**Hand-over after the visit: bench welding positioner**

The customer runs small pipe and flange shops and repairs its own machines. It wants a bench welding positioner: a powered turntable that tilts, so that one welder can lay a joint flat and hold the torch still while the work turns. We expect to build 200 a year. It is a middle-priced product. Worn items must be stock sizes that the shop can change itself.

- Table: 350 mm round, for the shop's 12 mm T-slot clamps. Its face may stand at most 450 mm above the bench.
- Load: 250 kg with the table level. With it upright, 150 kg, centred up to 100 mm off the face and 30 mm off the axis.
- Tilt: 0 to 90°, by hand, with at most 80 N at the grip. It must stay wherever it is left.
- Rotation: 0.3 to 5 rpm, both ways, without limit, and steady with off-centre work.
- Round work of 25 to 170 mm is gripped by hand, without a loose key.
- With the table upright, work 450 mm across must turn clear of the bench.
- Welding return: 500 A at half duty, through the shop's 70 mm² cable with an M10 lug.
- Supply: 100 V single phase. A foot starts and stops the table. It needs an emergency stop, and must not restart by itself after a power cut.
- The feet must fit within 550 x 400 mm, and may be bolted down.
- Mass: at most 75 kg complete. A hoist moves it between benches.
- Surroundings: indoors, with spatter and grinding dust.

---

**What the load asks**

The upright table sets the hard case. The work's centre lies 100 mm off the face, and the face lies some distance from the tilt axis, so every millimetre between them costs moment. With 150 mm there, the work alone gives 150 x 9.81 x 0.25 = 368 N m. Table and chuck bring that to about 400 N m, which I take for the tilt. Rotation needs 150 x 9.81 x 0.03 = 44 N m.

Work 450 mm across needs the tilt axis more than 225 mm above the bench. Clamped 30 mm off centre, such work sweeps down 255 mm, and with the axis at 250 it would touch the bench. I put the axis at 290, which leaves 35 mm. The face then stands at 440 mm.

**Two walls and a cradle**

A single arm would leave the bench more open. But 250 kg of work and some 48 kg of moving parts make 2.9 kN, and at 115 mm from the arm that is 335 N m on one bearing. I choose two 5 mm steel walls, 226 mm apart, with the cradle between them on 30 mm trunnions. The far trunnion also takes the tilt gear's force, about 3.5 kN in all, or some 5 MPa on its bush. Bushes turned to drawing would not be stock sizes, so all five are composite ones from the catalogue: 30 x 34 mm for the trunnions, 17 x 19 mm for the tilt shafts.

At 200 a year the plate is laser-cut, bent and welded, with no press tools. The trunnion seats are bored in line after welding, because heat moves the walls. Two rectangular tubes, 60 x 40 mm and 490 mm long, carry the housing on pads 330 mm across. Their tops stand at 65 mm, and wide work clamped off centre comes down to 62 mm beside them, so their front ends slope away from it.

**Tilting by hand**

A worm holds the load without a clamp. It meets a module 2 sector cut as part of a 150-tooth wheel. A full wheel would be about 305 mm across and would hit the table, whose underside is only 125 mm above the axis. Ninety degrees uses 37.5 teeth, so I cut 41.

With the worm alone, the hand would need 400/150/0.28 = 9.5 N m, or about 155 N at a 61 mm grip radius. A bought 3:1 planetary reducer in line makes the ratio 450:1. With an overall efficiency of about 0.22, the grip force is 400/450/0.22/0.061 = 66 N. The price is 112.5 turns for the full tilt.

The lead angle is 3.43°, so the worm holds down to a friction of about 0.06. Worm and sector are both hardened. The sector has no throat, so the contact is small; I estimate up to 1,430 MPa on one tooth, still to be tested. The worm's thrust is 400/0.15 = 2.7 kN, taken both ways by two thrust bearings that clasp one block. A peg in the sector meets a pad at each end of the range.

**Turning the table**

A motor in line with the drive worm does not fit: the gear case is 164 mm wide and the motor 150 mm long, against 226 mm between the walls. So the motor hangs under the case, parallel to the worm, and a toothed belt joins them at 5:1. The worm and a bought 72-tooth bronze wheel make 360:1 in all, and 1,800 rpm becomes 5 rpm.

The motor gives 0.95 N m, so the table gets 0.95 x 360 x 0.28 = 96 N m. I rate it at 90, twice the need, which leaves something for cold grease. A brushed DC motor with a tachogenerator holds its speed as off-centre work rises and falls.

The spindle runs in two 30208 taper roller bearings, back to back, their middles 96 mm apart. With 150 kg on the upright table, the work alone loads the upper one with 1,472 x 298/96 = 4.6 kN. The 40 mm spindle bends there with 1,472 N x 0.202 m = 297 N m, or 47 MPa.

Gear case, lid, table and chuck body are iron sand castings. The case needs bores in two directions, a closed room for grease and machined faces on four sides. As a weldment it would be many pieces with many seams to seal, and one pattern serves every year's batch.

**Keeping 500 A out of the bearings**

A return clamp on the work would wind up its cable, and current through the spindle would pit the rollers. I press two copper-graphite brushes against a machined track under the table. Each takes 250 A on 20 x 32 mm, about 0.4 A/mm². An insulated copper bar, 40 x 6 mm, leads over the near wall to the M10 terminal. At the bolt hole it carries 500/(29 x 6) = 2.9 A/mm². The wall's nose is round about the tilt axis, and the bar clears it by 7 mm at every tilt.

**Gripping the work**

A keyed chuck means a loose key, so two fixed levers turn a scroll that moves three jaws. The body is only 33 mm above the table at its face, with raised ribs along the jaws. The jaws close to 20 mm and open to 190. Heavy work goes straight on the table's three T-slots, after three M8 screws release the chuck.

**Controls and leads**

Mains stays in a separate steel box that hangs on the far wall or stands on the bench. A 250 W supply makes 24 V, and only that reaches the machine. The lead has no earth core, so it gives welding current no way into the mains earth. When the box hangs on the wall, only paint would part a steel hanger from the hooks, so the hanger is 8 mm phenolic laminate, held by two screws from inside the box. Relays hold the run state and drop out at the stop button or at a loss of mains. The table then waits for the run button or pedal. A foot left on the pedal would restart it as soon as the button is released or the mains return. So a further relay on the board keeps the pedal dead until the foot lifts: it pulls in through the pedal's resting contact, and then holds itself.

The motor's lead has a free loop inside the housing for the tilt. The welding cable bows out round the 510 mm circle that wide work sweeps when it is clamped off centre.

**Assembly and repair**

The tilt worm, reducer and handwheel shaft go to the far wall as one line of blocks. The finished cradle is lowered in, the trunnions are pushed through the walls, and the tie bar follows. Cover, handwheel, collector, table and chuck come last.

For a new belt, the guard comes off with two screws, the motor slides 8 mm in, and the 9 mm belt passes through the 11 mm beside the pulleys. For brushes, the six table screws are reached through the chuck's 100 mm bore, and table and chuck lift off together. Rolling bearings, bushes, seals, belt and wheel are catalogue items.

**Check against the brief**

- Table 350 mm, 12 mm slots, face at 440 mm: met.
- 250 kg level: met, 2 MPa on trunnion bushes that bear over 100. 150 kg upright: not shown yet. The sector's 1,430 MPa is under the 1,800 that 55 HRC bears at a hand's pace, but bending at the teeth's roots has to be worked out, and the teeth tested.
- Tilt 0 to 90°: met. Grip force: about 66 N, to be tested. With the grease gone I expect 90 N, over the limit, so a nipple feeds the mesh.
- Tilt stays put: met down to a friction of 0.06; to be tested with fresh grease and vibration. If it creeps, the handwheel's shaft needs a brake.
- Rotation: both ways without limit, met; 5 rpm and 90 N m met by calculation. Steadiness is to be tested, at 0.3 rpm and where off-centre work tips over through the wheel's backlash and the worm's end play. The edge of 450 mm work can jump about 0.6 mm there; if the seam shows it, the spindle must get a friction brake that outdoes the work's 44 N m, and a stronger motor to turn against both.
- Grip of 25 to 170 mm without a key: met, 20 to 190.
- 450 mm work upright: met, 290 - 225 = 65 mm clear if its outline is centred, and 290 - 255 = 35 mm if it is clamped 30 mm off centre.
- 500 A at half duty: open. The brushes are bought for 250 A each, which leaves nothing for uneven sharing, and their 25 mm² pigtails carry 250/25 = 10 A/mm². Their heating must be calculated, then tested.
- 100 V supply, foot control: met. Emergency stop: met, a latching button drops the relays that feed the motor.
- No self-restart: met with the run button and with the pedal. After a power cut or a release of the stop button, the pedal stays dead until the foot lifts.
- Spatter and dust: missed. The tilt gearing is open under its cover, and grit will stick in its grease: worm and sector must get a shield, which is to be tested. The control box has open slots. Metal dust on mains parts can cause fire: the slots must go, and the box must grow until its walls alone carry off the supply's heat. A heat test has to confirm its size.
- Feet within 550 x 400 mm: met, 490 x 330.
- Mass: about 64 kg, plus some 4 kg for box and pedal. That estimate of 68 is too near the 75 allowed to count as met, and taller lugs, a shield and a larger box will add to it. The sum must be redone with them, and a machine weighed.
- Hoist: missed. The lifting eyes are 286 mm apart under a 350 mm table, so the slings need a spreader to pass its rim, and the chuck's levers must point front and rear. I estimate the centre of gravity only some 25 mm below the eyes, so the machine will tip easily on the hook and needs a steadying hand. Taller, wider lugs must put the eyes outside the rim, and so high that it hangs steady; that height has to be worked out. They must come off after the lift, or the levers and wide work could strike them.
- Stock wear parts: met for rolling bearings, bushes, seals, belt, brushes and worm wheel; missed for both worms, the sector, the scroll and the jaws, which are made to drawing. Would the customer take these as spares from us? Price: not costed; that must be done before release.

Some weak spots remain. With the table upright, the work's centre lies 60 mm ahead of the front feet, so the feet must be bolted down for tilted work. A sign on the cover says so. The chuck's levers then pass 290 - 240 = 50 mm above the bench, where ISO 13854 asks 25 for fingers; with the axis at 250 it would be 10. But work 450 mm across, clamped 30 mm off centre on the bare table, passes only 17 mm from the rails' sloping front ends, which can trap a finger. They must slope at 60° from upright instead of 50, which leaves 27. A hand, for which ISO 13854 asks 100, can still be caught. The sign also tells people to keep hands away while the table turns, but that is not enough: a tilt switch must block the run button, so that a tilted table turns only while the pedal is held. And 250 kg is a level rating: with its centre 100 mm off the face, it reaches 400 N m at about 38° of tilt.

**What holds up release**

The taller lugs, the closed control box, the rails' longer slope, the tilt gearing's shield and the tilt switch are not in the model below yet. All five hold up its release, and so do the open calculations and tests, the costing and the customer's answer on the spares.

design.py (build123d, millimetres) builds the pieces and their assembly, and ends with product, the parts list, where each made piece names the folder of its shop programs. Its other words: bodies: what moves as one, the first standing still; joins: how the copies of a body hold; joints: a tree, each at 0 in the pose drawn; holds_by: the pair that keeps a setting, or hand, or load; stops: copies that meet at the end of a range; couples: gears, screws, belts and cables; cables: drawn only; order: each copy with the way it comes from, and how far; show: about six seconds of the product at work; beside: lies by the product; carries: the load of its use; yearly: how many are made in a year; spec: the ratings, loads, sizes and flows of such a product; drives: what moves each axis; tools: tool points with their payload; unit: two parts of one bought reducer or screw; tolerances: datums, sizes and fits that matter, by piece. Part 1 of 3:

FILE: design.py
"""Bench welding positioner with a 350 mm table, a thin lever chuck, a control box and a foot switch."""

from functools import cache
from math import acos, asin, atan2, cos, degrees, hypot, pi, radians, sin, sqrt, tan

from build123d import *


def polar(radius, angle, about=(0, 0)):
    return about[0] + radius * cos(radians(angle)), about[1] + radius * sin(radians(angle))


def circle_of(radius, count, start=0, about=(0, 0)):
    return [polar(radius, start + k * 360 / count, about) for k in range(count)]


# ---------------------------------------------------------------- screw threads, ISO 261 coarse
PITCH = {3: 0.5, 4: 0.7, 5: 0.8, 6: 1, 8: 1.25, 10: 1.5, 12: 1.75}
TAP_DRILL = {3: 2.5, 4: 3.3, 5: 4.2, 6: 5, 8: 6.8, 10: 8.5, 12: 10.2}
CLEAR = {3: 3.4, 4: 4.5, 5: 5.5, 6: 6.6, 8: 9, 10: 11}
COUNTERBORE = {4: 8, 5: 10, 6: 11, 8: 14}
SUNK_HEAD = {5: 11.2, 6: 13.4}  # ISO 10642
TAP_LEAD = 2  # pitches of drilled hole under a blind thread

# ---------------------------------------------------------------- main sizes
table_d, table_top, table_t = 350, 440, 25
axis_z = 290  # the tilt axis; the spindle's axis meets it
tilt_range = 90
table_turn = -87  # where the first T-slot and jaw stand
draft = 1

# ---------------------------------------------------------------- base
pad_w, pad_l, pad_t = 60, 65, 5
rail_w, rail_h, rail_wall, rail_r = 40, 60, 3, 4
rail_x, rail_front, rail_rear, rail_mitre, rail_back = 135, 190, -300, 50, 26  # the long slope in front lets wide work pass
rail_top = pad_t + rail_h
rail_length, rail_mid = rail_front - rail_rear, (rail_front + rail_rear) / 2
anchor_d, anchor_in = 11, 13
foot_screws = [15 - k * 90 for k in range(4)]
rivet_d, rivet_head, rivet_l, rivet_thread = 9, 10, 12.5, 8  # blind rivet nuts M6 in the rails

# ---------------------------------------------------------------- housing
inner, wall_t, wall_bend = 113, 5, 5
outer = inner + wall_t
nose_r, front_lean = 86, 16  # the nose is round about the tilt axis, so the earth bar clears it by 7 at every tilt
wall_top = axis_z + nose_r
slope, corner_y, rear_y = 30, -181, -284
kink_z = wall_top - (corner_y - rear_y) / tan(radians(slope))
slope_length = (corner_y - rear_y) / sin(radians(slope))
wall_low = rail_top + wall_t + wall_bend  # where the foot's bend starts
nose_end = polar(nose_r, -front_lean, (0, axis_z))
front_y = nose_end[0] - (nose_end[1] - wall_low) * tan(radians(front_lean))
heel = 14  # the wall's lower rear corner is cut back  #
foot_out = 146
plug_d, plugs = 32, [(-188, 120), (-245, 167), (-243, 120)]
socket_at, socket_d = (-207, 92), 20
tie_at, tie_d = (-178, 335), 16
earth_screw_at = (72, 302)
clip_at, clip_drop, clip_bore, clip_t = (-30, 115), 12, 7.2, 0.8  # the motor cable's clip, inside the rear panel
eye_y, eye_r, eye_d = 7, 12, 7
panel_t, rear_panel_h, front_panel_h = 3, 104, 40
cover_t, cover_bend, cover_front, cover_hole = 1.5, 3, -103, 24
sign_l, sign_h, sign_t, sign_at = 100, 70, 1, (-55, -105)  # on the cover's slope, beside the handwheel
tab_w, tab_l, tab_t = 10, 20, 5
tab_x, tab_in = inner - tab_w / 2, 13
lug_y, lug_t, lug_foot, lug_low, lug_high = -31, 5, 31, 292, 365
lug_eye, lug_r, lug_hole = (25, 345), 20, 20
lug_screws = [(-52, 345), (-52, 304)]
hook_at, hook_d, hook_l = (-146, 265), 6, 12  # two shoulder screws in the far wall, on which the control box hangs
trunnion_d, trunnion_flange, trunnion_t, trunnion_l, trunnion_sink = 30, 60, 12, 30, 7
trunnion_screws = circle_of(22.5, 4, 0)
bush_d, bush_l, bush_flange, bush_t = 34, 24, 42, 2
play, tight = 0.05, 0.05  # of slip fits and of pressed bushes, on the diameter
bush_play = 0.12  # as bought; pressing closes a bush by about 0.05
lead_in = 0.5

# ---------------------------------------------------------------- tilt gearing
tilt_module, tilt_teeth, tilt_centres = 2, 150, 167
tilt_helix = 3.43  # the worm holds the load down to a friction of 0.06
tilt_pitch_d = tilt_module * tilt_teeth / cos(radians(tilt_helix))
tilt_worm_d, tilt_lead = 2 * tilt_centres - tilt_pitch_d, pi * tilt_pitch_d / tilt_teeth
backlash = 0.25
reducer_ratio = 3  # 450 to 1 in all: 400 N m asks about 65 N at the grip, and 90 N with the grease gone
worm_x, sector_t, sector_teeth, sector_hub, sector_rim, sector_arm = 92, 20, 41, 59, 18, 18
sector_from = -1.5 * 360 / tilt_teeth
sector_to = sector_from + sector_teeth * 360 / tilt_teeth
sector_turn = 270 - slope  # the tooth that is in mesh with the table level
peg_at, peg_d, peg_l, peg_out, peg_boss, peg_tight = (118, 42), 16, 28, 9, 17, 0.03  # in the sector; it meets a pad on the wall at each end of the range
stop_w, stop_l, stop_t = 20, 40, 8
journal_d, shaft_d, worm_half = 17, 22, 24
thrust_d, thrust_t = 30, 9  # 51103
shoulders = (-36, 44)  # along the worm, from the mesh
block_l, block_w, block_foot, block_foot_t, block_bore = 28, 34, 64, 9, 19
block_h = inner - worm_x
blocks_at = (shoulders[0] - thrust_t - block_l / 2, shoulders[1] + 1 + block_l / 2, 177)  # the first takes the thrust both ways, the second carries the reducer, the third the handwheel's shaft
block_screws, block_dowel = [(24.5, -6), (-24.5, 6)], (24.5, 8)  # one dowel each: the shaft lines the block up about it
thrust_end = shoulders[0] - 2 * thrust_t - block_l - play
reducer_d, reducer_l, reducer_pilot, reducer_pilot_l, reducer_bore, reducer_deep = 40, 60, 26, 2, 12, 20  # 40 mm gearbox frame: pilot 26, four M4 on 34
reducer_at, reducer_screws, reducer_thread = blocks_at[1] + block_l / 2, circle_of(17, 4, 45), 8
wheel_seat_d, wheel_seat, wheel_hub_l, wheel_thread_l = 14, 219, 30, 15
handwheel_d, rim_d, rim_out, hub_d, spoke_turn = 150, 17, 35, 36, 74
grip_r, grip_foot, grip_l = 61, 45, 72

# ---------------------------------------------------------------- gear case, from the tilt axis
case_x, case_front, case_rear, case_z, case_corner = 82, 114, -84, 28, (6, 16)
stock = 2.5  # left on cast faces that are machined
room_r, room_top, mouth_d, mouth_h = 77, 20, 152, 6
boss_d, boss_top, pad_x, pad_y = 96, 68, -70, 32
ear_d, ear_x = 50, 110.5
main_bore, main_d, main_t, main_seat, main_throat = 40, 80, 19.75, 38, 70  # 30208
cone_z = main_seat + main_t
lid_t, lid_d, lid_ear, lid_end = 8, 160, 11, -82
lid_screws = [(x, y) for x in (60, -60) for y in (62, -62)]
sector_screws, sector_sink = [(y, z) for y in (47, -47) for z in (14, -14)], 10
sector_dowel, dowel_d, dowel_l = (48, 0), 10, 32
drive_module, drive_teeth, drive_centres = 2, 72, 88
drive_helix = 3.62
drive_pitch_d = drive_module * drive_teeth / cos(radians(drive_helix))
drive_worm_d, drive_lead = 2 * drive_centres - drive_pitch_d, pi * drive_pitch_d / drive_teeth
drive_half, chamber_r, chamber_x = 24, 22, 58
small_d, small_t = 40, 12  # 6203
cap_d, cap_t, cap_spigot, shim_t = 56, 3, 2, 0.3
cap_screws = circle_of(24, 4, 45)
plate_screws = circle_of(27, 4, 45, (drive_centres, 0))
gear_d, gear_w, gear_hub_d, gear_hub_l, gear_web, gear_rim, gear_backlash = 150.5, 20, 62, 32, 8, 124, 0.14
spacer_d, spacer_l = 50, main_seat + 1.75 - gear_hub_l / 2 - 0.2  # short, so that the locknut alone sets the bearings
head_d, neck_d, neck_top, spigot_d, spigot_l = 60, 50, 90, 25, 8
face_z = table_top - axis_z
under_z = face_z - table_t
nut_t, spindle_end = 11, -70
table_screws = circle_of(21.5, 6, 30)
keys = {"wheel": (12, 8, 32, 5), "handwheel": (5, 5, 22, 3), "reducer": (4, 4, 16, 2.5), "pulley": (5, 5, 10, 3)}  # DIN 6885: width, height, length, depth in the shaft

# ---------------------------------------------------------------- motor, belt and guard
belt_pitch, belt_w, belt_t, pulley_teeth, pitch_line = 3, 9, 1.2, (18, 90), 0.38  # 495-3GT-9; 11 mm are free beside the pulleys, so it slips on and off in the housing
pulley_r = [n * belt_pitch / 2 / pi - pitch_line for n in pulley_teeth]
motor_at = (0, -137)
motor_d, motor_l, motor_spigot, motor_shaft = 90, 150, 50, 8
belt_angle = degrees(atan2(motor_at[1], motor_at[0] - drive_centres))
motor_holes, motor_thread, motor_slide = circle_of(37.5, 2, 90), 12, (8, 3)  # it slides so far in to take the belt, and so far out to tension it
motor_screws = [polar(hypot(*q), belt_angle + degrees(atan2(q[1], q[0])), motor_at) for q in motor_holes]
plate_t, guard_r, guard_h, guard_wall, guard_ear = 5, (50, 18), 24, 3, 6.5
guard_side = degrees(acos((guard_r[0] - guard_r[1]) / hypot(drive_centres - motor_at[0], motor_at[1])))  # from the belt's line to the normals of its two runs
guard_screws = [polar(s, belt_angle + guard_side - 90, polar(guard_r[0] + 4, belt_angle + guard_side, (drive_centres, 0))) for s in (25, 100)]
guard_pull, guard_thread = 25, 9  # the guard draws off toward the open front, rising by this angle
fence_t, fence_gap, fence_ends = 3, 1.5, (-20, 204)  # the fence closes the guard's rear side, and stays on the plate
pulley_x, pulley_w, pulley_bore = case_x + plate_t + 2, 12, 14

# ---------------------------------------------------------------- collector
brush_x, brush_y, brush_size, brush_r = -44, 17.5, (20, 32, 18), 4
holder_in, holder_out, holder_y, holder_wall_x, holder_foot, holder_gap = -32, -75, 37, -58, 6, 4
bar_z, bar_t, bar_w, bar_bend, bar_x, bar_low = 93, 6, 40, 9, -155, 58
bar_top = bar_z + bar_t
terminal_z = 74
holder_screws, pigtail_y, pigtail_slot, pigtail_lug = [(-66, 8), (-66, -8)], 25, 8, 2
insulator_screws, insulator_sink = [(-56, 26), (-56, -26)], 9
insert_d, insert_l = 10, 14  # the bar seats on two steel inserts, so no laminate lies in the current's clamped joint
spring_d, spring_wire, spring_turns, spring_free, spring_hole, spring_sink = 10, 1, 7, 35, 11.5, 8
spring_l = under_z - brush_size[2] - (bar_z - spring_sink)

# ---------------------------------------------------------------- table, from its face
web_t, rim_w, track_d, rib_w = 11, 9, 150, 36
slot_w, slot_neck, slot_base, slot_depth, slot_end = 12, 12, 20, 20, 92  # DIN 650, 12 mm: a DIN 508 nut, pulled up, stays 5 under the face
register_d, register_h, table_sink = 150, 2, 11
scribed = (200, 250, 300)  # centring rings
chuck_screws = circle_of(60, 3, 60)
clamp_holes = circle_of(115, 6, 30)  # M8, for clamps when the chuck is off

# ---------------------------------------------------------------- chuck, from the table's face
chuck_d, chuck_bore, chuck_low, chuck_face, chuck_top = 300, 100, 15, 33, 39
rib_top, rib_foot = 42, 54
chuck_hub, hub_low, ring_top, scroll_low = 140, 5.5, 7.5, 9
ring_screws = circle_of(60, 3, 30)
scroll_d, scroll_top, scroll_pitch, scroll_groove, scroll_depth = 268, 23, 12, 6, 3.5
scroll_first, scroll_arcs = 75, 28  # the rib's first radius, and its arcs of 60 degrees
jaw_w, jaw_l, jaw_step, jaw_top, jaw_block, jaw_in = 20, 80, 45, 68, 33, 82
tongue_w, tongue_low, tongue_h, tongue_play, tooth_w = 28, 27, 6, 0.04, 14  # the tongues run between two lips of the body, clear of the scroll
serration, serration_depth, serration_rows = 3, 1, (9, 5)  # pitch and depth of the V-grooves across and along a jaw's face
grip_range = (20, 190)
lever_w, lever_t, lever_in, lever_out, lever_turn = 25, 8, 88, 240, -45
lever_screws, lever_sink = (100, 122), 1
wave_t = 0.8  # the wave washer lifts the scroll with about 160 N, four times its weight

# ---------------------------------------------------------------- control box, from its lower front corner
box_l, box_w, box_h, box_t, box_feet = 186, 100, 148, 1.5, 8
box_at, box_turn = (-216, -453), 7
lip, box_screw_in, box_tab, relief = 13, 7, 20, 2
clinch_d = 4.2  # hole of a self-clinching nut M3
end_screws = [(box_w / 2, box_screw_in), (box_w / 2, box_h - box_screw_in), (box_screw_in, box_h / 2), (box_w - box_screw_in, box_h / 2)]
side_screws = [(box_l / 2 + k * 48, z) for k in (-1, 1) for z in (box_screw_in, box_h - box_screw_in)]
handle_pitch, handle_w, handle_t, handle_h = 90, 12, 8, 33
handle_screws = [(box_l / 2 + k * handle_pitch / 2, box_w / 2) for k in (-1, 1)]
hanger_l, hanger_h, hanger_up, hanger_t, hanger_pitch = 120, 47, 23, 8, 102
hanger_screws = [(k * 36, -17.5) for k in (-1, 1)]  # from inside, so that no metal faces the wall; a straight driver reaches them under the box's lip
keyhole_d, keyhole_w, keyhole_low, keyhole_high = 11, 7, 7, 15.5
inlet_holes = {"fuse": (30, 109, 12), "mains": (30, 54, 20), "lead": (30, 17, 14)}  # y, z, diameter
panel_holes = {"power": (22, 120, 12), "stop": (54, 116, 16), "lamp": (84, 120, 8), "dial": (50, 83, 7),
               "direction": (20, 52, 6), "run": (40, 52, 7), "halt": (60, 52, 7), "mode": (80, 52, 6), "pedal": (24, 22, 16)}
supply_size, supply_mid, strip_w, strip_low = (130, 86, 43), (101, 49), 14, 20  # it is screwed to the floor, which takes its heat
supply_screws = [(x, y) for x in (-45, 45) for y in (-33, 33)]
vent_w, vent_l, vent_pitch, vent_count, vent_rows = 4, 30, 8, 15, (27, 107)  # slots in the back: air enters behind the supply and leaves behind the board
board_l, board_w, board_t, board_mid, standoff = 126, 88, 1.6, (87, 92), 6  # a straight driver reaches its upper screws under the box's lip
board_holes = [(x, y) for x in (-58, 58) for y in (-39, 39)]
board_plugs = {"tacho": (-57, 27), "supply": (-57, 10), "motor": (-57, -15), "stop": (57, 26), "lamp": (57, 16.5), "dial": (57, 5), "mode": (57, -7.5), "halt": (57, -18.5), "run": (57, -28),
               "direction": (44, -38), "pedal": (32, -38)}
stud_at, end_stud, cover_stud, stud_foot = (20, 72), (58, 28), (93, 74), 0.8  # earth studs on the floor, both end plates and the cover
bumpers_at = [(x, 20) for x in (22, box_l - 22)]  # on the back; they keep the hung box upright and its slots open
feet_at = [(x, y) for x in (20, box_l - 20) for y in (18, box_w - 18)]

# ---------------------------------------------------------------- foot switch, from its heel
pedal_at, pedal_l, pedal_pivot, pedal_travel = (147, -601), 142, (24, 15), 4


# ================================================================ sketches and features that many pieces share
def flat(points, plane=Plane.XY, rounds=()):
    """A polygon; rounds lists (corner's number, radius)."""
    with BuildSketch() as s:
        Polygon(*points, align=None)
        for k, radius in rounds:
            fillet(s.vertices().sort_by_distance((*points[k], 0))[0], radius)
    return plane * s.sketch


def discs(points, d, plane=Plane.XY):
    with BuildSketch(plane) as s:
        with Locations(*points):
            Circle(d / 2)
    return s.sketch


def oblong(x0, x1, y0, y1, plane=Plane.XY, r=0):
    return flat([(x0, y0), (x1, y0), (x1, y1), (x0, y1)], plane, [(k, r) for k in range(4) if r])


def strip(points, t, r, plane):
    """The section of bent sheet whose outside follows the points, turning left."""
    ways = [(Vector(b) - Vector(a)).normalized() for a, b in zip(points, points[1:])]
    left = [Vector(-w.Y, w.X) for w in ways]
    inside = [Vector(p) + (a + b) * (t / (1 + a.dot(b))) for p, a, b in zip(points, [left[0], *left], [*left, left[-1]])]
    bends = range(1, len(points) - 1)
    return flat([*points, *((p.X, p.Y) for p in inside[::-1])], plane, [*((k, r + t) for k in bends), *((-1 - k, r) for k in bends)])


def hull(a, ra, b, rb, plane=Plane.XY):
    """Two circles and the tangents between them."""
    way = degrees(atan2(b[1] - a[1], b[0] - a[0]))
    side = degrees(acos((ra - rb) / hypot(b[0] - a[0], b[1] - a[1])))
    with BuildSketch(plane) as s:
        with BuildLine():
            ThreePointArc(polar(ra, way + side, a), polar(-ra, way, a), polar(ra, way - side, a))
            Line(polar(ra, way - side, a), polar(rb, way - side, b))
            ThreePointArc(polar(rb, way - side, b), polar(rb, way, b), polar(rb, way + side, b))
            Line(polar(rb, way + side, b), polar(ra, way + side, a))
        make_face()
    return s.sketch


def stepped(start, *steps, edge=0.5):
    """The (radius, z) line of a shaft or bore from z = start through steps of (diameter, end); outer corners are chamfered."""
    line = []
    for k, (d, end) in enumerate(steps):
        r, before, after = d / 2, steps[k - 1][0] / 2 if k else 0, steps[k + 1][0] / 2 if k + 1 < len(steps) else 0
        line += [(r - c, start), (r, start + c)] if (c := min(edge, r - before)) > 0.15 else [(r, start)]
        line += [(r, end - c), (r - c, end)] if (c := min(edge, r - after)) > 0.15 else [(r, end)]
        start = end
    return [p for k, p in enumerate(line) if not k or p != line[k - 1]]


def bore_line(d, start, end, edge=0.5):
    return [(d / 2 + edge, start), (d / 2, start + edge), (d / 2, end - edge), (d / 2 + edge, end)]


def half(outside, inside=None, rounds=()):
    """The half section of a turned piece."""
    inside = inside or [(0, outside[0][1]), (0, outside[-1][1])]
    return flat([*outside, *inside[::-1]], Plane.XZ, rounds)


centre_d = 4  # lathe centres, 60 degrees
centre_depth = centre_d / 2 / tan(radians(30))


def centred(line, low=True, high=True):
    """The axis of a shaft's half section, with a centre hole in one end or both."""
    start, end = line[0][1], line[-1][1]
    return [*([(centre_d / 2, start), (0, start + centre_depth)] if low else [(0, start)]), *([(0, end - centre_depth), (centre_d / 2, end)] if high else [(0, end)])]


def facing(origin, normal, x=(1, 0, 0)):
    return Plane(origin, x_dir=x, z_dir=normal)


def drill(plane, points, d, depth):
    extrude(discs(points, d, plane), -depth, mode=Mode.SUBTRACT)


def seat(plane, at, d, depth):
    """A bore with a lead-in."""
    drill(plane, [at], d, depth)
    extrude(discs([at], d + 2 * lead_in, plane), -2 * lead_in, taper=45, mode=Mode.SUBTRACT)


def tap(plane, points, m, depth):
    drill(plane, points, m, depth)
    drill(plane, points, TAP_DRILL[m], depth + TAP_LEAD * PITCH[m])


def counterbore(plane, points, m, sink, depth):
    drill(plane, points, CLEAR[m], depth)
    drill(plane, points, COUNTERBORE[m], sink)


def countersink(plane, points, m, depth, sink=0):
    drill(plane, points, CLEAR[m], depth)
    extrude(discs(points, SUNK_HEAD[m] + 2 * sink, plane), -sink - (SUNK_HEAD[m] - m) / 2, taper=45, mode=Mode.SUBTRACT)


def keyway(key, d, mid):
    """The outline of a key seat on the +X side of a shaft along Z, at its floor."""
    w, _, length, depth = keys[key]
    with BuildSketch(Plane.YZ.offset(d / 2 - depth)) as s:
        with Locations((0, mid)):
            SlotOverall(length, w, rotation=90)
    return s.sketch


def hub_keyway(key, d):
    w, h, _, depth = keys[key]
    return d / 2 - depth + h + 0.3, w


def tooth_ring(module, teeth, helix, first, last):
    """Involute teeth, 20 degrees, in the transverse section; tooth 0 stands on +X."""
    r = module * teeth / cos(radians(helix)) / 2
    pressure = atan2(tan(radians(20)), cos(radians(helix)))
    inv = lambda a: tan(a) - a
    base, root, tip = r * cos(pressure), r - 1.25 * module, r + module
    side = lambda q: degrees(pi / 2 / teeth - backlash / 2 / r + inv(pressure) - inv(acos(base / q)))
    edges = []
    for k in range(first, last + 1):
        a, gap = k * 360 / teeth, 180 / teeth
        up, down = ([polar(q, a + way * side(q)) for q in (root, r, tip)] for way in (-1, 1))
        edges += [Edge.make_three_point_arc(*up), Edge.make_three_point_arc(up[2], polar(tip, a), down[2]), Edge.make_three_point_arc(*down[::-1]),
                  Edge.make_line(down[0], polar(root, a + 2 * gap - side(root)))]
    return edges


def helical(face, width, helix, pitch_d):
    """A right-handed helical gear body, with the face as its middle section."""
    twist = degrees(width * tan(radians(helix)) / (pitch_d / 2))
    return Solid.extrude_linear_with_rotation(Pos(0, 0, -width / 2) * Rot(0, 0, -twist / 2) * face, (0, 0, -width / 2), (0, 0, width), twist)


def worm_groove(module, pitch_d, lead):
    """Root radius, and the groove's half width there."""
    return pitch_d / 2 - 1.25 * module, lead / 4 - 1.25 * module * tan(radians(20))


def worm_turns(module, pitch_d, lead, half_length):
    """The groove of a right-handed single-start worm, turn by turn; it crosses +X at z = 0."""
    root, low = worm_groove(module, pitch_d, lead)
    high, wide = root + 2.4 * module, low + 2.4 * module * tan(radians(20))
    groove = flat([(root, -low), (high, -wide), (high, wide), (root, low)], Plane.XZ).face()
    turn = Solid.sweep(groove, Wire([Edge.make_helix(lead, lead, pitch_d / 2)]), is_frenet=True)
    count = int(half_length / lead + 1.5)
    return [Pos(0, 0, k * lead) * turn for k in range(-count, count)]


# ================================================================ base and housing
def make_foot_pad():
    with BuildPart() as p:
        extrude(oblong(-pad_w / 2, pad_w / 2, -pad_l, 0, r=3), pad_t)
        drill(Plane.XY.offset(pad_t), [(0, -anchor_in)], anchor_d, pad_t)
    return p.part


rail_holes = [y - rail_mid for y in foot_screws]
rail_anchors = [k * (rail_length / 2 - anchor_in) for k in (-1, 1)]


def make_rail():
    end, slant = rail_length / 2, rail_h * tan(radians(rail_mitre))
    with BuildPart() as p:
        extrude(oblong(-rail_w / 2, rail_w / 2, 0, rail_h, Plane.XZ, rail_r), end, both=True)
        extrude(oblong(rail_wall - rail_w / 2, rail_w / 2 - rail_wall, rail_wall, rail_h - rail_wall, Plane.XZ, rail_r - rail_wall), end, both=True, mode=Mode.SUBTRACT)
        extrude(flat([(-end, 0), (end, 0), (end - slant, rail_h), (rail_back - end, rail_h)], Plane.YZ), rail_w, both=True, mode=Mode.INTERSECT)
        for y in rail_holes:
            seat(Plane.XY.offset(rail_h), (0, y), rivet_d, rail_wall)
        drill(Plane.XY.offset(rail_wall), [(0, y) for y in rail_anchors], anchor_d, rail_wall)
    return p.part


def along_worm(s, across=0):
    """y and z of a place that lies s along the tilt worm, and so much across it toward the tilt axis."""
    return polar(s, 180 - slope, polar(tilt_centres - across, sector_turn, (0, axis_z)))


wall_trunnion_screws = [(y, axis_z + z) for y, z in trunnion_screws]
wall_block_screws = [along_worm(s - b, a) for s in blocks_at for a, b in block_screws]
wall_block_dowels = [along_worm(s - block_dowel[1], block_dowel[0]) for s in blocks_at]
nipple_at = along_worm(0)  # grease comes out on the worm's thread, beside the mesh
hooks = [(hook_at[0] + k * hanger_pitch / 2, hook_at[1]) for k in (-1, 1)]
# holes as (places, diameter): cut with the outline, tapped, reamed
near_holes = {"cut": [(plugs, plug_d), ([tie_at, *lug_screws], CLEAR[6])], "tapped": [(wall_trunnion_screws, 5), ([earth_screw_at], 4), ([socket_at], socket_d)], "reamed": [([(0, axis_z)], trunnion_d)]}
far_holes = {"cut": [([tie_at, *lug_screws], CLEAR[6]), (wall_block_screws, CLEAR[8]), ([(eye_y, wall_top + 1)], eye_d)],
             "tapped": [(wall_trunnion_screws + hooks, 5), ([nipple_at], 6)], "reamed": [([(0, axis_z)], trunnion_d), (wall_block_dowels, 6)]}


def wall(side, holes):
    """A side wall with its foot bent outward; the inner face is x = 0."""
    with BuildPart() as p:
        with BuildSketch(Plane.YZ):
            with BuildLine():
                Polyline((0, wall_top), (corner_y, wall_top), (rear_y, kink_z), (rear_y, wall_low + heel), (rear_y + heel, wall_low), (front_y, wall_low), nose_end)
                ThreePointArc(nose_end, polar(nose_r, 45, (0, axis_z)), (0, wall_top))
            make_face()
            fillet(vertices().sort_by_distance((corner_y, wall_top, 0))[0], cover_bend)
            if side > 0:
                with Locations((eye_y, wall_top - 3)):
                    Circle(eye_r)
        extrude(amount=side * wall_t)
        foot = [(0, wall_low + 1), (0, rail_top), (side * (foot_out - inner), rail_top)][::side]
        extrude(strip(foot, wall_t, wall_bend, Plane.XZ.offset(-front_y)), front_y - rear_y - heel, dir=(0, -1, 0))
        for points, d in sum(holes.values(), []):
            extrude(discs(points, d, Plane.YZ), side * wall_t, mode=Mode.SUBTRACT)
        drill(Plane.XY.offset(rail_top + wall_t), [(side * (rail_x - inner), y) for y in foot_screws], CLEAR[6], wall_t)
    return p.part


def make_near_wall():
    return wall(-1, near_holes)


def make_far_wall():
    return wall(1, far_holes)


def cross_panel(height):
    with BuildPart() as p:
        extrude(oblong(-inner, inner, 0, height), panel_t)
    return p.part


def make_rear_panel():
    return cross_panel(rear_panel_h)


def make_front_panel():
    return cross_panel(front_panel_h)


def make_cover_tab():
    with BuildPart() as p:
        extrude(oblong(-tab_w / 2, tab_w / 2, -tab_l / 2, tab_l / 2), -tab_t)
        drill(Plane.XY, [(0, 0)], 4, tab_t)
    return p.part


# the cover's two inner faces, from the walls' top corner, and its screws on them
top_face = Plane.XY
slope_face = Plane.XY.rotated((90 - slope, 0, 0))
top_screws = [(k * tab_x, cover_front - corner_y - tab_in + 3) for k in (-1, 1)]
slope_screws = [(k * tab_x, -s) for s in (tab_in + 3, slope_length - tab_in) for k in (-1, 1)]
shaft_on_slope = (worm_x, -tilt_centres - corner_y * sin(radians(slope)) - nose_r * cos(radians(slope)))


def make_cover():
    corner = (-cover_t * tan(radians((90 - slope) / 2)), cover_t)
    with BuildPart() as p:
        extrude(strip([(cover_front - corner_y, cover_t), corner, polar(slope_length - corner[0], 270 - slope, corner)], cover_t, cover_bend, Plane.YZ), outer, both=True)
        drill(top_face.offset(cover_t), top_screws, CLEAR[4], cover_t)
        drill(slope_face.offset(cover_t), slope_screws, CLEAR[4], cover_t)
        drill(slope_face.offset(cover_t), [shaft_on_slope], cover_hole, cover_t)
    return p.part


tie_line, tie_thread = stepped(-inner, (tie_d, inner)), 14


def make_tie_bar():
    with BuildPart() as p:
        revolve(half(tie_line), Axis.Z)
        for way in (1, -1):
            tap(facing((0, 0, way * inner), (0, 0, way)), [(0, 0)], 6, tie_thread)
    return p.part


def lifting_lug(side):
    """An angle whose foot lies on the wall at x = 0; the eye stands out from it."""
    eye, toe = (side * lug_eye[0], lug_eye[1]), (side * lug_eye[0], lug_low)
    lean = degrees(asin(lug_r / (lug_eye[1] - lug_low)))
    touch = polar(lug_r, -lean if side > 0 else 180 + lean, eye)
    with BuildPart() as p:
        angle = [(side * (lug_eye[0] + lug_r), lug_y), (0, lug_y), (0, lug_y - lug_foot)][::side]
        extrude(strip(angle, lug_t, lug_t, Plane.XY.offset(lug_low)), lug_high - lug_low, dir=(0, 0, 1))
        with BuildSketch(Plane.XZ):
            with BuildLine():
                Polyline((eye[0], lug_high), (0, lug_high), (0, lug_low), toe, touch)
                ThreePointArc(touch, polar(lug_r, 90 - 45 * side, eye), (eye[0], lug_high))
            make_face()
            with Locations(eye):
                Circle(lug_hole / 2, mode=Mode.SUBTRACT)
        extrude(amount=lug_foot - lug_y, mode=Mode.INTERSECT)
        extrude(discs(lug_screws, CLEAR[6], Plane.YZ), side * lug_t, mode=Mode.SUBTRACT)
    return p.part


def make_near_lug():
    return lifting_lug(-1)


def make_far_lug():
    return lifting_lug(1)


trunnion_line = stepped(-trunnion_t, (trunnion_flange, 0), (trunnion_d - play, trunnion_l), edge=1)


def make_trunnion():
    with BuildPart() as p:
        revolve(half(trunnion_line), Axis.Z)
        counterbore(facing((0, 0, -trunnion_t), (0, 0, -1)), trunnion_screws, 5, trunnion_sink, trunnion_t)
    return p.part


bush_lines = stepped(-bush_t, (bush_flange, 0), (bush_d + tight, bush_l)), bore_line(trunnion_d - play + bush_play, -bush_t, bush_l)


def make_trunnion_bush():
    with BuildPart() as p:
        revolve(half(*bush_lines), Axis.Z)
    return p.part


def make_stop_pad():
    """The peg meets it at y = 0."""
    with BuildPart() as p:
        extrude(oblong(-stop_w / 2, stop_w / 2, 0, stop_l, r=2), stop_t)
    return p.part


# ================================================================ tilt gearing
def make_worm_block():
    """Its foot lies on z = 0 and the bore runs along Y."""
    with BuildPart() as p:
        extrude(oblong(-block_foot / 2, block_foot / 2, -block_l / 2, block_l / 2), block_foot_t)
        extrude(oblong(-block_w / 2, block_w / 2, -block_l / 2, block_l / 2), block_h + block_w / 2)
        extrude(discs([(0, block_h)], block_bore, Plane.XZ), block_l, both=True, mode=Mode.SUBTRACT)
        drill(Plane.XY.offset(block_foot_t), block_screws, 8, block_foot_t)
        drill(Plane.XY.offset(block_foot_t), [block_dowel], 6, block_foot_t)
    return p.part


reducer_recess = reducer_pilot_l + 0.5


def make_reducer_block():
    """A worm block whose -Y face takes the reducer, in line with the bore."""
    face = Plane.XZ.offset(block_l / 2)
    with BuildPart() as p:
        add(make_worm_block())
        seat(face, (0, block_h), reducer_pilot, reducer_recess)
        drill(face, [(x, block_h + z) for x, z in reducer_screws], CLEAR[4], block_l)
    return p.part


worm_bush_l = 20
worm_bush_lines = stepped(-worm_bush_l / 2, (block_bore + tight, worm_bush_l / 2), edge=0.3), bore_line(journal_d + bush_play, -worm_bush_l / 2, worm_bush_l / 2, 0.3)


def make_worm_bush():
    with BuildPart() as p:
        revolve(half(*worm_bush_lines), Axis.Z)
    return p.part


relief_d, relief_l, worm_thread_l = 9.5, 4, 16  # behind the M12 threads
worm_stub, shaft_stub = reducer_at - reducer_pilot_l - 1, reducer_at + reducer_l + 0.3  # the shoulders of the two ends that stand in the reducer
tilt_worm_start, tilt_worm_end = thrust_end + 1.5 - relief_l - worm_thread_l, worm_stub + reducer_deep
tilt_worm_line = stepped(tilt_worm_start, (12, tilt_worm_start + worm_thread_l), (relief_d, thrust_end + 1.5), (journal_d, shoulders[0]), (shaft_d, -worm_half), (tilt_worm_d + 2 * tilt_module, worm_half),
                         (shaft_d, shoulders[1]), (journal_d, worm_stub), (reducer_bore - 0.02, tilt_worm_end))
reducer_keys = worm_stub + reducer_deep / 2, shaft_stub - reducer_deep / 2


def make_tilt_worm():
    with BuildPart() as p:
        revolve(half(tilt_worm_line, centred(tilt_worm_line)), Axis.Z)
        for turn in worm_turns(tilt_module, tilt_worm_d, tilt_lead, worm_half):
            add(turn, mode=Mode.SUBTRACT)
        extrude(keyway("reducer", reducer_bore, reducer_keys[0]), reducer_bore, mode=Mode.SUBTRACT)
    return p.part


wheel_nut, collar_end, handwheel_key = wheel_seat + wheel_hub_l, blocks_at[2] - block_l / 2 - 0.5, wheel_seat + 13
handwheel_shaft_line = stepped(shaft_stub - reducer_deep, (reducer_bore - 0.02, shaft_stub), (shaft_d - 2, shaft_stub + 2), (shaft_d, collar_end), (journal_d, wheel_seat),
                               (wheel_seat_d - 0.02, wheel_nut - relief_l), (relief_d, wheel_nut), (12, wheel_nut + wheel_thread_l))


def make_handwheel_shaft():
    """Its collar keeps it between the reducer and the third block."""
    with BuildPart() as p:
        revolve(half(handwheel_shaft_line, centred(handwheel_shaft_line, low=False)), Axis.Z)
        extrude(keyway("reducer", reducer_bore, reducer_keys[1]), reducer_bore, mode=Mode.SUBTRACT)
        extrude(keyway("handwheel", wheel_seat_d, handwheel_key), wheel_seat_d, mode=Mode.SUBTRACT)
    return p.part


sector_r = tilt_pitch_d / 2 + tilt_module
on_sector = lambda y, z: polar(hypot(y, z), degrees(atan2(z, y)) - sector_turn)
sector_holes, sector_pin = [on_sector(*q) for q in sector_screws], on_sector(*sector_dowel)


def sector_blank(radius=sector_r):
    """A quadrant on a round hub, with a window; the corner that holds the stop peg stays solid."""
    with BuildSketch() as window:
        Circle(sector_r - sector_rim - 2.25 * tilt_module)
        Circle(sector_hub + 4, mode=Mode.SUBTRACT)
        wide = (sector_to - sector_from) / 2
        apex = polar(sector_arm / sin(radians(wide)), sector_from + wide)
        Polygon(apex, *(polar(2 * sector_r, sector_from + k * wide, apex) for k in range(3)), align=None, mode=Mode.INTERSECT)
        gusset = (peg_at[0] - peg_boss, 0), (peg_at[0] - peg_boss, sector_r), (sector_r, sector_r), (sector_r, 0)
        Polygon(*gusset, align=None, mode=Mode.SUBTRACT)
        fillet(window.vertices(), 12)
    with BuildSketch() as s:
        Circle(radius)
        Polygon((0, 0), *(polar(2 * sector_r, sector_from + k * wide) for k in range(3)), align=None, mode=Mode.INTERSECT)
        Circle(sector_hub)
        fillet([v for v in s.vertices() if min(hypot(v.X - x, v.Y - y) for x, y in (polar(sector_hub, sector_from), polar(sector_hub, sector_to))) < 0.1], 9)
        add(window.sketch, mode=Mode.SUBTRACT)
    return s.sketch


def make_tilt_sector():
    """Hardened teeth on a hardened, polished worm, in MoS2 grease: 400 N m presses them with 1130 MPa, or 1430 on one tooth; 55 HRC bears 1800 at a hand's pace."""
    # hobbed straight through, without a throat
    edges = tooth_ring(tilt_module, tilt_teeth, tilt_helix, -3, sector_teeth)
    toothed = Face(Wire([*edges, *Wire.make_polygon([edges[-1] @ 1, polar(2 * sector_hub, 150), polar(2 * sector_hub, 225), polar(2 * sector_hub, 300), edges[0] @ 0], close=False).edges()]))
    with BuildPart() as p:
        extrude(sector_blank(sector_r + 1), sector_t / 2, both=True)
        add(helical(toothed, sector_t + 2, tilt_helix, tilt_pitch_d), mode=Mode.INTERSECT)
        top = Plane.XY.offset(sector_t / 2)
        drill(top, [(0, 0)], ear_d, sector_t)
        counterbore(top, sector_holes, 8, sector_sink, sector_t)
        drill(top, [sector_pin], dowel_d, sector_t)
        drill(top, [peg_at], peg_d - peg_tight, sector_t)
    return p.part


# ================================================================ cradle
def case_casting():
    """The gear case as poured, without its core; the flask parts at z = 0."""
    x = case_x + stock
    with BuildPart() as p:
        plan = flat([(-x, case_rear), (x, case_rear), (x, case_front), (-x, case_front)], rounds=[(0, case_corner[1]), (1, case_corner[1]), (2, case_corner[0]), (3, case_corner[0])])
        extrude(plan, case_z, dir=(0, 0, 1), taper=draft)
        extrude(Plane.XY.rotated((0, 180, 0)) * plan, case_z + stock, taper=draft)
        with BuildSketch(Plane.XY.offset(case_z)) as boss:
            Circle(boss_d / 2)
            add(oblong(pad_x - 1, 0, -pad_y - 1, pad_y + 1, r=8))
            fillet([v for v in boss.vertices() if abs(hypot(v.X, v.Y) - boss_d / 2) < 0.01 and abs(abs(v.Y) - pad_y - 1) < 0.01], 8)
        extrude(amount=boss_top + stock - case_z, taper=draft)
        fillet(p.faces().filter_by(Plane.XY).filter_by_position(Axis.Z, case_z - 0.1, case_z + 0.1)[0].inner_wires()[0].edges(), 4)
        with BuildPart():
            end, lean = ear_x + stock, ear_d * tan(radians(draft))
            extrude(discs([(0, 0)], ear_d + 2 * stock, Plane.YZ), end, both=True)
            extrude(flat([(end, 0), (end - lean, ear_d), (lean - end, ear_d), (-end, 0), (lean - end, -ear_d), (end - lean, -ear_d)], Plane.XZ), ear_d, both=True, mode=Mode.INTERSECT)
    return p.part


def case_core(prints=0):
    """The wheel's room, the worm's chamber and the ways out of them."""
    top, low, end = boss_top + stock + prints, -case_z - stock - prints, case_x + stock + prints
    mouth, roof = mouth_d / 2 - 2, mouth_h + 1 - case_z
    with BuildPart() as p:
        revolve(half([(mouth, low), (mouth, roof - 1), (room_r, roof + 2), (room_r, room_top), (main_throat / 2, room_top), (main_throat / 2, top)], rounds=[(3, 4)]), Axis.Z)
        neck = small_d / 2 - 3
        revolve(flat([(-end, 0), (end, 0), (end, neck), (chamber_x + 5, neck), (chamber_x, chamber_r), (-chamber_x, chamber_r), (-chamber_x - 5, neck), (-end, neck)],
                     Plane((0, drive_centres, 0))), Axis((0, drive_centres, 0), (1, 0, 0)))
        extrude(oblong(8 - chamber_x, chamber_x - 8, 0, drive_centres), room_top - 1.5, both=True)
    return p.part


case_threads = {"lid": 15, "sector": 13, "plate": 12, "cap": 11, "insulator": 12}
ear_bore, dowel_depth = bush_l + 2, dowel_l - sector_t + 1


def make_gear_case():
    with BuildPart() as p:
        add(case_casting())
        add(case_core(1), mode=Mode.SUBTRACT)
        top, bottom = Plane.XY.offset(boss_top), facing((0, 0, -case_z), (0, 0, -1))
        split(bisect_by=top, keep=Keep.BOTTOM)
        split(bisect_by=bottom, keep=Keep.BOTTOM)
        for way in (1, -1):
            side = Plane.YZ.offset(way * case_x)
            with BuildSketch(side):
                Rectangle(2 * case_front + 20, 2 * boss_top)
                Circle(ear_d / 2 - play / 2, mode=Mode.SUBTRACT)
            extrude(amount=way * ear_x, mode=Mode.SUBTRACT)
            extrude(discs([(0, 0)], 2 * ear_d, Plane.YZ.offset(way * ear_x)), way * ear_d, mode=Mode.SUBTRACT)
            chamfer(p.faces().sort_by(Axis.X)[-(way > 0)].edges(), lead_in)
            seat(facing((way * ear_x, 0, 0), (way, 0, 0), (0, 1, 0)), (0, 0), bush_d, ear_bore)
            seat(facing((way * case_x, 0, 0), (way, 0, 0), (0, 1, 0)), (drive_centres, 0), small_d, case_x - chamber_x)
        seat(top, (0, 0), main_d, boss_top - main_seat)  # 30208, and the seal above it
        seat(bottom, (0, 0), mouth_d, mouth_h + 3)
        tap(bottom, lid_screws, 8, case_threads["lid"])
        tap(top, insulator_screws, 5, case_threads["insulator"])
        far, near = Plane.YZ.offset(case_x), facing((-case_x, 0, 0), (-1, 0, 0), (0, 1, 0))
        tap(far, sector_screws, 8, case_threads["sector"])
        drill(far, [sector_dowel], dowel_d, dowel_depth)
        tap(far, [(drive_centres + y, z) for y, z in cap_screws], 4, case_threads["cap"])
        tap(near, plate_screws, 5, case_threads["plate"])
    return p.part


lid_z = -case_z - lid_t


def lid_casting():
    """The lid as poured; the flask parts at the flange's inner face."""
    part, low, lean = stock - case_z, lid_end - stock, tan(radians(2))
    with BuildPart() as p:
        with BuildSketch(facing((0, 0, part), (0, 0, -1))) as flange:
            Circle(lid_d / 2)
            for x, y in lid_screws:
                add(hull((0.8 * x, 0.8 * y), 2 * lid_ear, (x, y), lid_ear))
        extrude(amount=lid_t + 2 * stock, taper=draft)
        top, foot = part + mouth_h, lid_z - stock
        revolve(half([(boss_d / 2 + 1.5, low), (boss_d / 2 + 2.5, foot), (mouth_d / 2, foot), (mouth_d / 2, part), (mouth_d / 2 + stock, part), (mouth_d / 2 + stock - 0.3, top), (mouth_d / 2 - 7, top), (mouth_d / 2 - 7.3, part)],
                     [(0, low), (0, part)], rounds=[(1, 4), (7, 3)]), Axis.Z)
        throat = main_throat / 2 - stock
        revolve(half([(throat + (part - low) * lean, low), (throat, part)]), Axis.Z, mode=Mode.SUBTRACT)
    return p.part


lid_turned = [(boss_d / 2 - 2, lid_end), (boss_d / 2 - 1, lid_end + 1), (boss_d / 2 - 1, lid_z - 3), (boss_d / 2 + 2, lid_z), (100, lid_z), (100, -case_z),
              (mouth_d / 2 - play / 2, -case_z), (mouth_d / 2 - play / 2, mouth_h - case_z - 1), (mouth_d / 2 - play / 2 - 1, mouth_h - case_z)]
lid_bored = [(main_d / 2 + 1, lid_end), (main_d / 2, lid_end + 1), (main_d / 2, -main_seat), (main_throat / 2, -main_seat), (main_throat / 2, mouth_h - case_z)]


def make_case_lid():
    with BuildPart() as p:
        add(lid_casting())
        revolve(half(lid_turned, lid_bored), Axis.Z, mode=Mode.INTERSECT)
        drill(Plane.XY.offset(-case_z), lid_screws, CLEAR[8], lid_t)
    return p.part


spindle_line = stepped(spindle_end, (main_bore, 1 - cone_z), (main_bore - 2.4, 4.5 - cone_z), (main_bore, cone_z), (neck_d, neck_top), (head_d, under_z),
                       (spigot_d - 0.03, under_z + spigot_l), edge=1)
spindle_thread = 19


def make_spindle():
    with BuildPart() as p:
        revolve(half(spindle_line, centred(spindle_line, high=False)), Axis.Z)
        extrude(keyway("wheel", main_bore, 0), main_bore, mode=Mode.SUBTRACT)
        tap(Plane.XY.offset(under_z), table_screws, 8, spindle_thread)
    return p.part


spacer_lines = stepped(0, (spacer_d, spacer_l)), bore_line(main_bore + 0.2, 0, spacer_l)


def make_spacer():
    with BuildPart() as p:
        revolve(half(*spacer_lines), Axis.Z)
    return p.part


bearings_x = (small_t + shim_t - case_x, case_x - cap_spigot - small_t)
worm_end, worm_thread = -pulley_x - pulley_w + 0.5, 12
drive_worm_line = stepped(worm_end, (pulley_bore - 0.02, -pulley_x), (journal_d, bearings_x[0]), (shaft_d, -drive_half), (drive_worm_d + 2 * drive_module, drive_half), (shaft_d, bearings_x[1]), (journal_d, bearings_x[1] + small_t))
pulley_key = -pulley_x - keys["pulley"][2] / 2 - 0.5


def make_drive_worm():
    with BuildPart() as p:
        revolve(half(drive_worm_line, centred(drive_worm_line, low=False)), Axis.Z)
        for turn in worm_turns(drive_module, drive_worm_d, drive_lead, drive_half):
            add(turn, mode=Mode.SUBTRACT)
        extrude(keyway("pulley", pulley_bore, pulley_key), pulley_bore / 2, mode=Mode.SUBTRACT)
        tap(facing((0, 0, worm_end), (0, 0, -1)), [(0, 0)], 4, worm_thread)
    return p.part


cap_line, cap_recess = stepped(-cap_t, (cap_d, 0), (small_d - 0.1, cap_spigot)), (32, 1.5)


def make_worm_cap():
    with BuildPart() as p:
        revolve(half(cap_line), Axis.Z)
        drill(Plane.XY.offset(cap_spigot), [(0, 0)], *cap_recess)
        drill(Plane.XY, cap_screws, CLEAR[4], cap_t)
    return p.part


seal_d = 30  # shaft seal 17 x 30
fence = Pos(*polar(guard_r[0], belt_angle - guard_side, (drive_centres, 0))) * Rot(0, 0, belt_angle - guard_side + 90)  # X along the belt's rear run, Y toward it


def guard_plan(more=0, ears=True):
    """Round both pulleys, and from there on to the rear, against the way that the guard draws off."""
    big, small, front = guard_r[0] + more, guard_r[1] + more, Vector(polar(1, belt_angle + guard_side))
    top, low = polar(big, guard_pull + 90, (drive_centres, 0)), polar(small, guard_pull - 90, motor_at)
    with BuildSketch() as s:
        add(hull((drive_centres, 0), big, motor_at, small))
        Polygon(top, polar(-80, guard_pull, top), polar(-80, guard_pull, low), low, align=None)
        if ears:
            add(discs(guard_screws, 2 * (guard_ear + more)))
            fillet([v for v in s.vertices() if any(abs(hypot(v.X - x, v.Y - y) - guard_ear - more) < 0.01 for x, y in guard_screws) and abs(Vector(v.X - drive_centres, v.Y).dot(front) - big) < 0.01], 4)
    return s.sketch


def motor_slots(points, d):
    with BuildSketch() as s:
        with Locations(*(polar((motor_slide[1] - motor_slide[0]) / 2, belt_angle, q) for q in points)):
            SlotCenterToCenter(sum(motor_slide), d, rotation=belt_angle)
    return s.sketch


def make_motor_plate():
    """Its X and Y are the cradle's y and z; z = 0 lies against the gear case."""
    with BuildPart() as p:
        with BuildSketch():
            add(guard_plan())
            add(fence * oblong(-300, 300, -200, 0), mode=Mode.SUBTRACT)
            with Locations(motor_at):
                Circle(motor_d / 2 + 2)
        extrude(amount=-plate_t)
        drill(Plane.XY, [(drive_centres, 0)], seal_d, plate_t)
        extrude(motor_slots([motor_at], motor_spigot + 1) + motor_slots(motor_screws, CLEAR[6]), -plate_t, mode=Mode.SUBTRACT)
        drill(Plane.XY, guard_screws, CLEAR[4], plate_t)
        countersink(facing((0, 0, -plate_t), (0, 0, -1)), [(x, -y) for x, y in plate_screws], 5, plate_t)
    return p.part


def make_belt_fence():
    with BuildPart() as p:
        extrude(oblong(*fence_ends, 0, guard_h), fence_t)
    return p.part


def guard_casting():
    """X and Y as the motor plate's; it opens toward +Z and to the rear, and the flask parts level with its floor."""
    floor = Pos(0, 0, guard_wall - guard_h)
    with BuildPart() as p:
        extrude(floor * guard_plan(0.4), guard_h - guard_wall, taper=draft)
        extrude(floor * guard_plan(0.4), -guard_wall, taper=draft)
        fillet(p.faces().sort_by(Axis.Z)[0].edges(), 2.5)
        with BuildPart(mode=Mode.SUBTRACT) as room:
            extrude(guard_plan(-guard_wall, False), guard_wall - guard_h, taper=draft)
            fillet(room.faces().sort_by(Axis.Z)[0].edges(), 1.5)
        edge, lean = fence_t + fence_gap, guard_h * tan(radians(draft))
        extrude(fence * floor * flat([(edge, 0), (edge + lean, guard_h), (-200, guard_h), (-200, -guard_h), (edge + lean, -guard_h)], Plane.YZ), 300, both=True, mode=Mode.SUBTRACT)
    return p.part


def make_belt_guard():
    with BuildPart() as p:
        add(guard_casting())
        tap(Plane.XY, guard_screws, 4, guard_thread)
    return p.part


# ================================================================ collector
brushes_at = [(brush_x, k * brush_y) for k in (1, -1)]


def holder_outline(plane=Plane.XY):
    return oblong(holder_out, holder_in, -holder_y, holder_y, plane, 5)


def make_insulator():
    top = Plane.XY.offset(bar_z - boss_top)
    with BuildPart() as p:
        extrude(holder_outline(), bar_z - boss_top)
        counterbore(top, insulator_screws, 5, insulator_sink, bar_z - boss_top)
        drill(top, brushes_at, spring_hole, spring_sink)
        tap(top, holder_screws, insert_d, insert_l + 3)
    return p.part


def make_earth_bar():
    with BuildPart() as p:
        extrude(strip([(holder_out, bar_top), (bar_x, bar_top), (bar_x, bar_low)], bar_t, bar_bend, Plane.XZ), bar_w / 2, both=True)
        extrude(holder_outline(Plane.XY.offset(bar_z)), bar_t)
        drill(Plane.XY.offset(bar_top), brushes_at, spring_hole, bar_t)
        drill(Plane.XY.offset(bar_top), holder_screws, CLEAR[6], bar_t)
        drill(Plane.YZ.offset(bar_x + bar_t), [(0, terminal_z)], CLEAR[10], bar_t)
    return p.part


holder_h = under_z - holder_gap - bar_top


def brush_outline(gap=0, at=(0, 0)):
    x, y = brush_size[0] / 2 + gap, brush_size[1] / 2 + gap
    return oblong(at[0] - x, at[0] + x, at[1] - y, at[1] + y, r=brush_r + gap)


def make_brush_holder():
    with BuildPart() as p:
        extrude(holder_outline(), holder_h)
        extrude(oblong(holder_out, holder_wall_x, -holder_y, holder_y, Plane.XY.offset(holder_foot)), holder_h, mode=Mode.SUBTRACT)
        for q, y in zip(brushes_at, (pigtail_y, -pigtail_y)):
            extrude(brush_outline(0.1, q), holder_h, mode=Mode.SUBTRACT)
            extrude(oblong(holder_wall_x, brush_x, y - pigtail_slot / 2, y + pigtail_slot / 2, Plane.XY.offset(holder_foot)), holder_h, mode=Mode.SUBTRACT)
        drill(Plane.XY.offset(holder_foot), holder_screws, CLEAR[6], holder_foot)
    return p.part


def make_brush_spring():
    with BuildPart() as p:
        revolve(oblong(spring_d / 2 - spring_wire, spring_d / 2, 0, spring_l, Plane.XZ), Axis.Z)
    return p.part


# ================================================================ table and chuck
def table_casting():
    """The table as poured, face at z = 0: six pockets leave a rim, a hub and ribs, the wide ones under the T-slots."""
    r, low = table_d / 2 + stock, -table_t - stock
    with BuildSketch(Plane.XY.offset(low)) as pockets:
        Circle(table_d / 2 - rim_w)
        Circle(track_d / 2, mode=Mode.SUBTRACT)
        with PolarLocations(table_d / 4, 3):
            Rectangle(table_d / 2, rib_w, mode=Mode.SUBTRACT)
        with PolarLocations(table_d / 4, 3, 60):
            Rectangle(table_d / 2, rim_w, mode=Mode.SUBTRACT)
        fillet(pockets.vertices(), 12)
    with BuildPart() as p:
        revolve(half([(r, low), (r + 0.6, stock)]), Axis.Z)
        extrude(pockets.sketch, -web_t - low, taper=2, mode=Mode.SUBTRACT)
        fillet([e for f in p.faces().filter_by(Plane.XY).filter_by_position(Axis.Z, -web_t - 0.1, 0.1 - web_t) for e in f.edges()], 4)
    return p.part


table_edge, ring_depth, table_thread = 1.5, 0.4, 15


def make_table():
    with BuildPart() as p:
        add(table_casting())
        revolve(half(stepped(-table_t, (table_d, 0), edge=table_edge), [(spigot_d / 2 + lead_in, -table_t), (spigot_d / 2, lead_in - table_t), (spigot_d / 2, -register_h), (register_d / 2, -register_h), (register_d / 2, 0)]), Axis.Z, mode=Mode.INTERSECT)
        for d in scribed:
            revolve(flat([(d / 2 - ring_depth, 0), (d / 2, -ring_depth), (d / 2 + ring_depth, 0)], Plane.XZ), Axis.Z, mode=Mode.SUBTRACT)
        for width, low, high in ((slot_w, -slot_depth, 0), (slot_base, -slot_depth, -slot_neck)):
            with BuildSketch(Plane.XY.offset(low)):
                with PolarLocations(slot_end + table_d / 4, 3):
                    SlotCenterToCenter(table_d / 2, width)
            extrude(amount=high - low, mode=Mode.SUBTRACT)
        floor = Plane.XY.offset(-register_h)
        counterbore(floor, table_screws, 8, table_sink - register_h, table_t)
        tap(floor, chuck_screws, 8, table_thread)
        drill(Plane.XY, clamp_holes, 8, web_t)
    return p.part


def chuck_casting():
    """The chuck's body as poured; the flask parts at the top of its rim."""
    r, low, rim_low, hub = chuck_d / 2 + stock, hub_low - stock, chuck_low - stock, chuck_hub / 2 + stock
    with BuildPart() as p:
        rib = flat([(-rib_foot / 2, chuck_face), (rib_foot / 2, chuck_face), (rib_top / 2 - stock, chuck_top + stock), (stock - rib_top / 2, chuck_top + stock)], Plane.YZ)
        for k in range(3):
            extrude(Rot(0, 0, 120 * k) * rib, chuck_d)
        revolve(half([(r, chuck_face), (r - 0.3, chuck_top + stock)], [(chuck_bore / 2 - stock - 0.5, chuck_face), (chuck_bore / 2 - stock, chuck_top + stock)]), Axis.Z, mode=Mode.INTERSECT)
        web, rim = scroll_top - stock, scroll_d / 2 - 2
        revolve(flat([(chuck_bore / 2 - stock + 0.5, low), (hub, low), (hub + 0.6, web), (rim - 0.3, web), (rim, rim_low), (r - 0.5, rim_low), (r, chuck_face), (chuck_bore / 2 - stock - 0.5, chuck_face)], Plane.XZ, [(2, 3), (3, 3)]), Axis.Z)
    return p.part


guide_low = scroll_top
guide_floor, chuck_sink, ring_thread = scroll_top - scroll_depth - 0.5, 12, 12

chuck_turned = [(chuck_hub / 2 - play - 0.5, hub_low), (chuck_hub / 2 - play, hub_low + 0.5), (chuck_hub / 2 - play, guide_low), (scroll_d / 2 + 0.5, guide_low), (scroll_d / 2 + 0.5, chuck_low), (chuck_d / 2, chuck_low), (chuck_d / 2, chuck_top)]


def make_chuck_body():
    with BuildPart() as p:
        add(chuck_casting())
        revolve(half(chuck_turned, [(chuck_bore / 2, hub_low), (chuck_bore / 2, chuck_top)]), Axis.Z, mode=Mode.INTERSECT)
        for width, low, high in ((jaw_w, guide_floor, chuck_top), (tongue_w + 0.4, tongue_low, tongue_low + tongue_h)):
            with BuildSketch(Plane.XY.offset(low)):
                with PolarLocations(chuck_d / 3, 3):
                    Rectangle(chuck_d / 2, width)
            extrude(amount=high - low, mode=Mode.SUBTRACT)
        counterbore(Plane.XY.offset(chuck_face + 1), chuck_screws, 8, chuck_sink + 1, chuck_face)
        tap(facing((0, 0, hub_low), (0, 0, -1)), [(x, -y) for x, y in ring_screws], 6, ring_thread)
    return p.part


ring_lines = (stepped(-register_h, (register_d - play, ring_top)),
              [(chuck_bore / 2 + 0.5, -register_h), (chuck_bore / 2, 0.5 - register_h), (chuck_bore / 2, hub_low), (chuck_hub / 2, hub_low), (chuck_hub / 2, ring_top)])


def make_retaining_ring():
    with BuildPart() as p:
        revolve(half(*ring_lines), Axis.Z)
        drill(Plane.XY.offset(hub_low), chuck_screws, CLEAR[8], ring_top)
        countersink(facing((0, 0, -register_h), (0, 0, -1)), [(x, -y) for x, y in ring_screws], 6, ring_top)
    return p.part


def spiral_arcs():
    """The middle of the scroll's rib as arcs of 60 degrees, (centre, radius, start), about the corners of a hexagon; it grows anticlockwise."""
    step = scroll_pitch / 6
    return [(polar(step, 60 * k + 120), scroll_first + step * k, 60 * k) for k in range(scroll_arcs)]


def spiral_radius(angle):
    """Where the rib's first turn crosses the ray at that angle."""
    return scroll_first - scroll_pitch / 12 + scroll_pitch * (angle % 360) / 360


scroll_lines = stepped(scroll_low, (scroll_d, scroll_top)), bore_line(chuck_hub, scroll_low, scroll_top)
scroll_holes, scroll_thread = [(k * r, 0) for k in (1, -1) for r in lever_screws], 6.5


def scroll_rib():
    arcs, w = spiral_arcs(), (scroll_pitch - scroll_groove) / 2
    (c0, r0, a0), (c1, r1, a1) = arcs[0], arcs[-1]
    with BuildSketch(Plane.XY.offset(scroll_top)) as s:
        with BuildLine():
            for centre, radius, start in arcs:
                CenterArc(centre, radius - w, start, 60)
                CenterArc(centre, radius + w, start, 60)
            CenterArc(polar(r0, a0, c0), w, a0 + 180, 180)
            CenterArc(polar(r1, a1 + 60, c1), w, a1 + 60, 180)
        make_face()
    return s.sketch


def make_scroll():
    with BuildPart() as p:
        revolve(half(*scroll_lines), Axis.Z)
        split(bisect_by=Plane.XY.offset(scroll_top - scroll_depth), keep=Keep.BOTTOM)
        extrude(scroll_rib(), scroll_depth, dir=(0, 0, -1))
        tap(facing((0, 0, scroll_low), (0, 0, -1)), scroll_holes, 5, scroll_thread)
    return p.part


def make_chuck_lever():
    with BuildPart() as p:
        extrude(oblong(lever_in, lever_out, -lever_w / 2, lever_w / 2, r=2), lever_t)
        countersink(facing((0, 0, 0), (0, 0, -1)), [(r, 0) for r in lever_screws], 5, lever_t, lever_sink)
    return p.part


jaw_low, tooth_low = guide_low + 0.1, scroll_top - scroll_depth + 0.3


def jaw_teeth(number):
    """Lens-shaped teeth that ride in any turn of the groove; each jaw's stand a third of a pitch further out."""
    first = (spiral_radius(120 * (number - 1) - lever_turn) + scroll_pitch / 2 - jaw_in - 3) % scroll_pitch + 3
    thick, lean = scroll_groove / 2 - 0.2, scroll_pitch / 2 / pi
    hollow, bulge = scroll_d / 2, chuck_hub / 2
    with BuildSketch() as s:
        for x in [first + k * scroll_pitch for k in range(7) if first + k * scroll_pitch < jaw_l]:
            with BuildSketch():
                with Locations((x, 0)):
                    Rectangle(scroll_pitch, tooth_w)
                with Locations((x + thick - bulge, lean)):
                    Circle(bulge, mode=Mode.INTERSECT)
                with Locations((x - thick - hollow, lean)):
                    Circle(hollow, mode=Mode.SUBTRACT)
        add(oblong(0, jaw_l, -tooth_w, tooth_w), mode=Mode.INTERSECT)
    return s.sketch


tongue_faces = tongue_low + tongue_play / 2, tongue_low + tongue_h - tongue_play / 2
grooves_z = [jaw_top - 2 - k * serration for k in range(serration_rows[0])]
grooves_y = [(k - serration_rows[1] // 2) * serration for k in range(serration_rows[1])]


def jaw(number):
    """The gripping face is x = 0; heights count from the table's face."""
    w = jaw_w / 2 - play
    vee = lambda mid: [(serration_depth, mid), (-1, mid + serration_depth + 1), (-1, mid - serration_depth - 1)]
    with BuildPart() as p:
        extrude(oblong(0, jaw_l, -tongue_w / 2, tongue_w / 2, Plane.XY.offset(tongue_faces[0])), tongue_h - tongue_play)
        extrude(oblong(0, jaw_l, -w, w, Plane.XY.offset(jaw_low)), jaw_step - jaw_low)
        extrude(oblong(0, jaw_block, -w, w, Plane.XY.offset(jaw_low)), jaw_top - jaw_low)
        extrude(Pos(0, 0, jaw_low) * jaw_teeth(number), tooth_low - jaw_low)
        for z in grooves_z:
            extrude(flat(vee(z), Plane.XZ), jaw_w, both=True, mode=Mode.SUBTRACT)
        for y in grooves_y:
            extrude(flat(vee(y)), jaw_top, both=True, mode=Mode.SUBTRACT)
    return p.part


def make_jaw_1():
    return jaw(1)


def make_jaw_2():
    return jaw(2)


def make_jaw_3():
    return jaw(3)
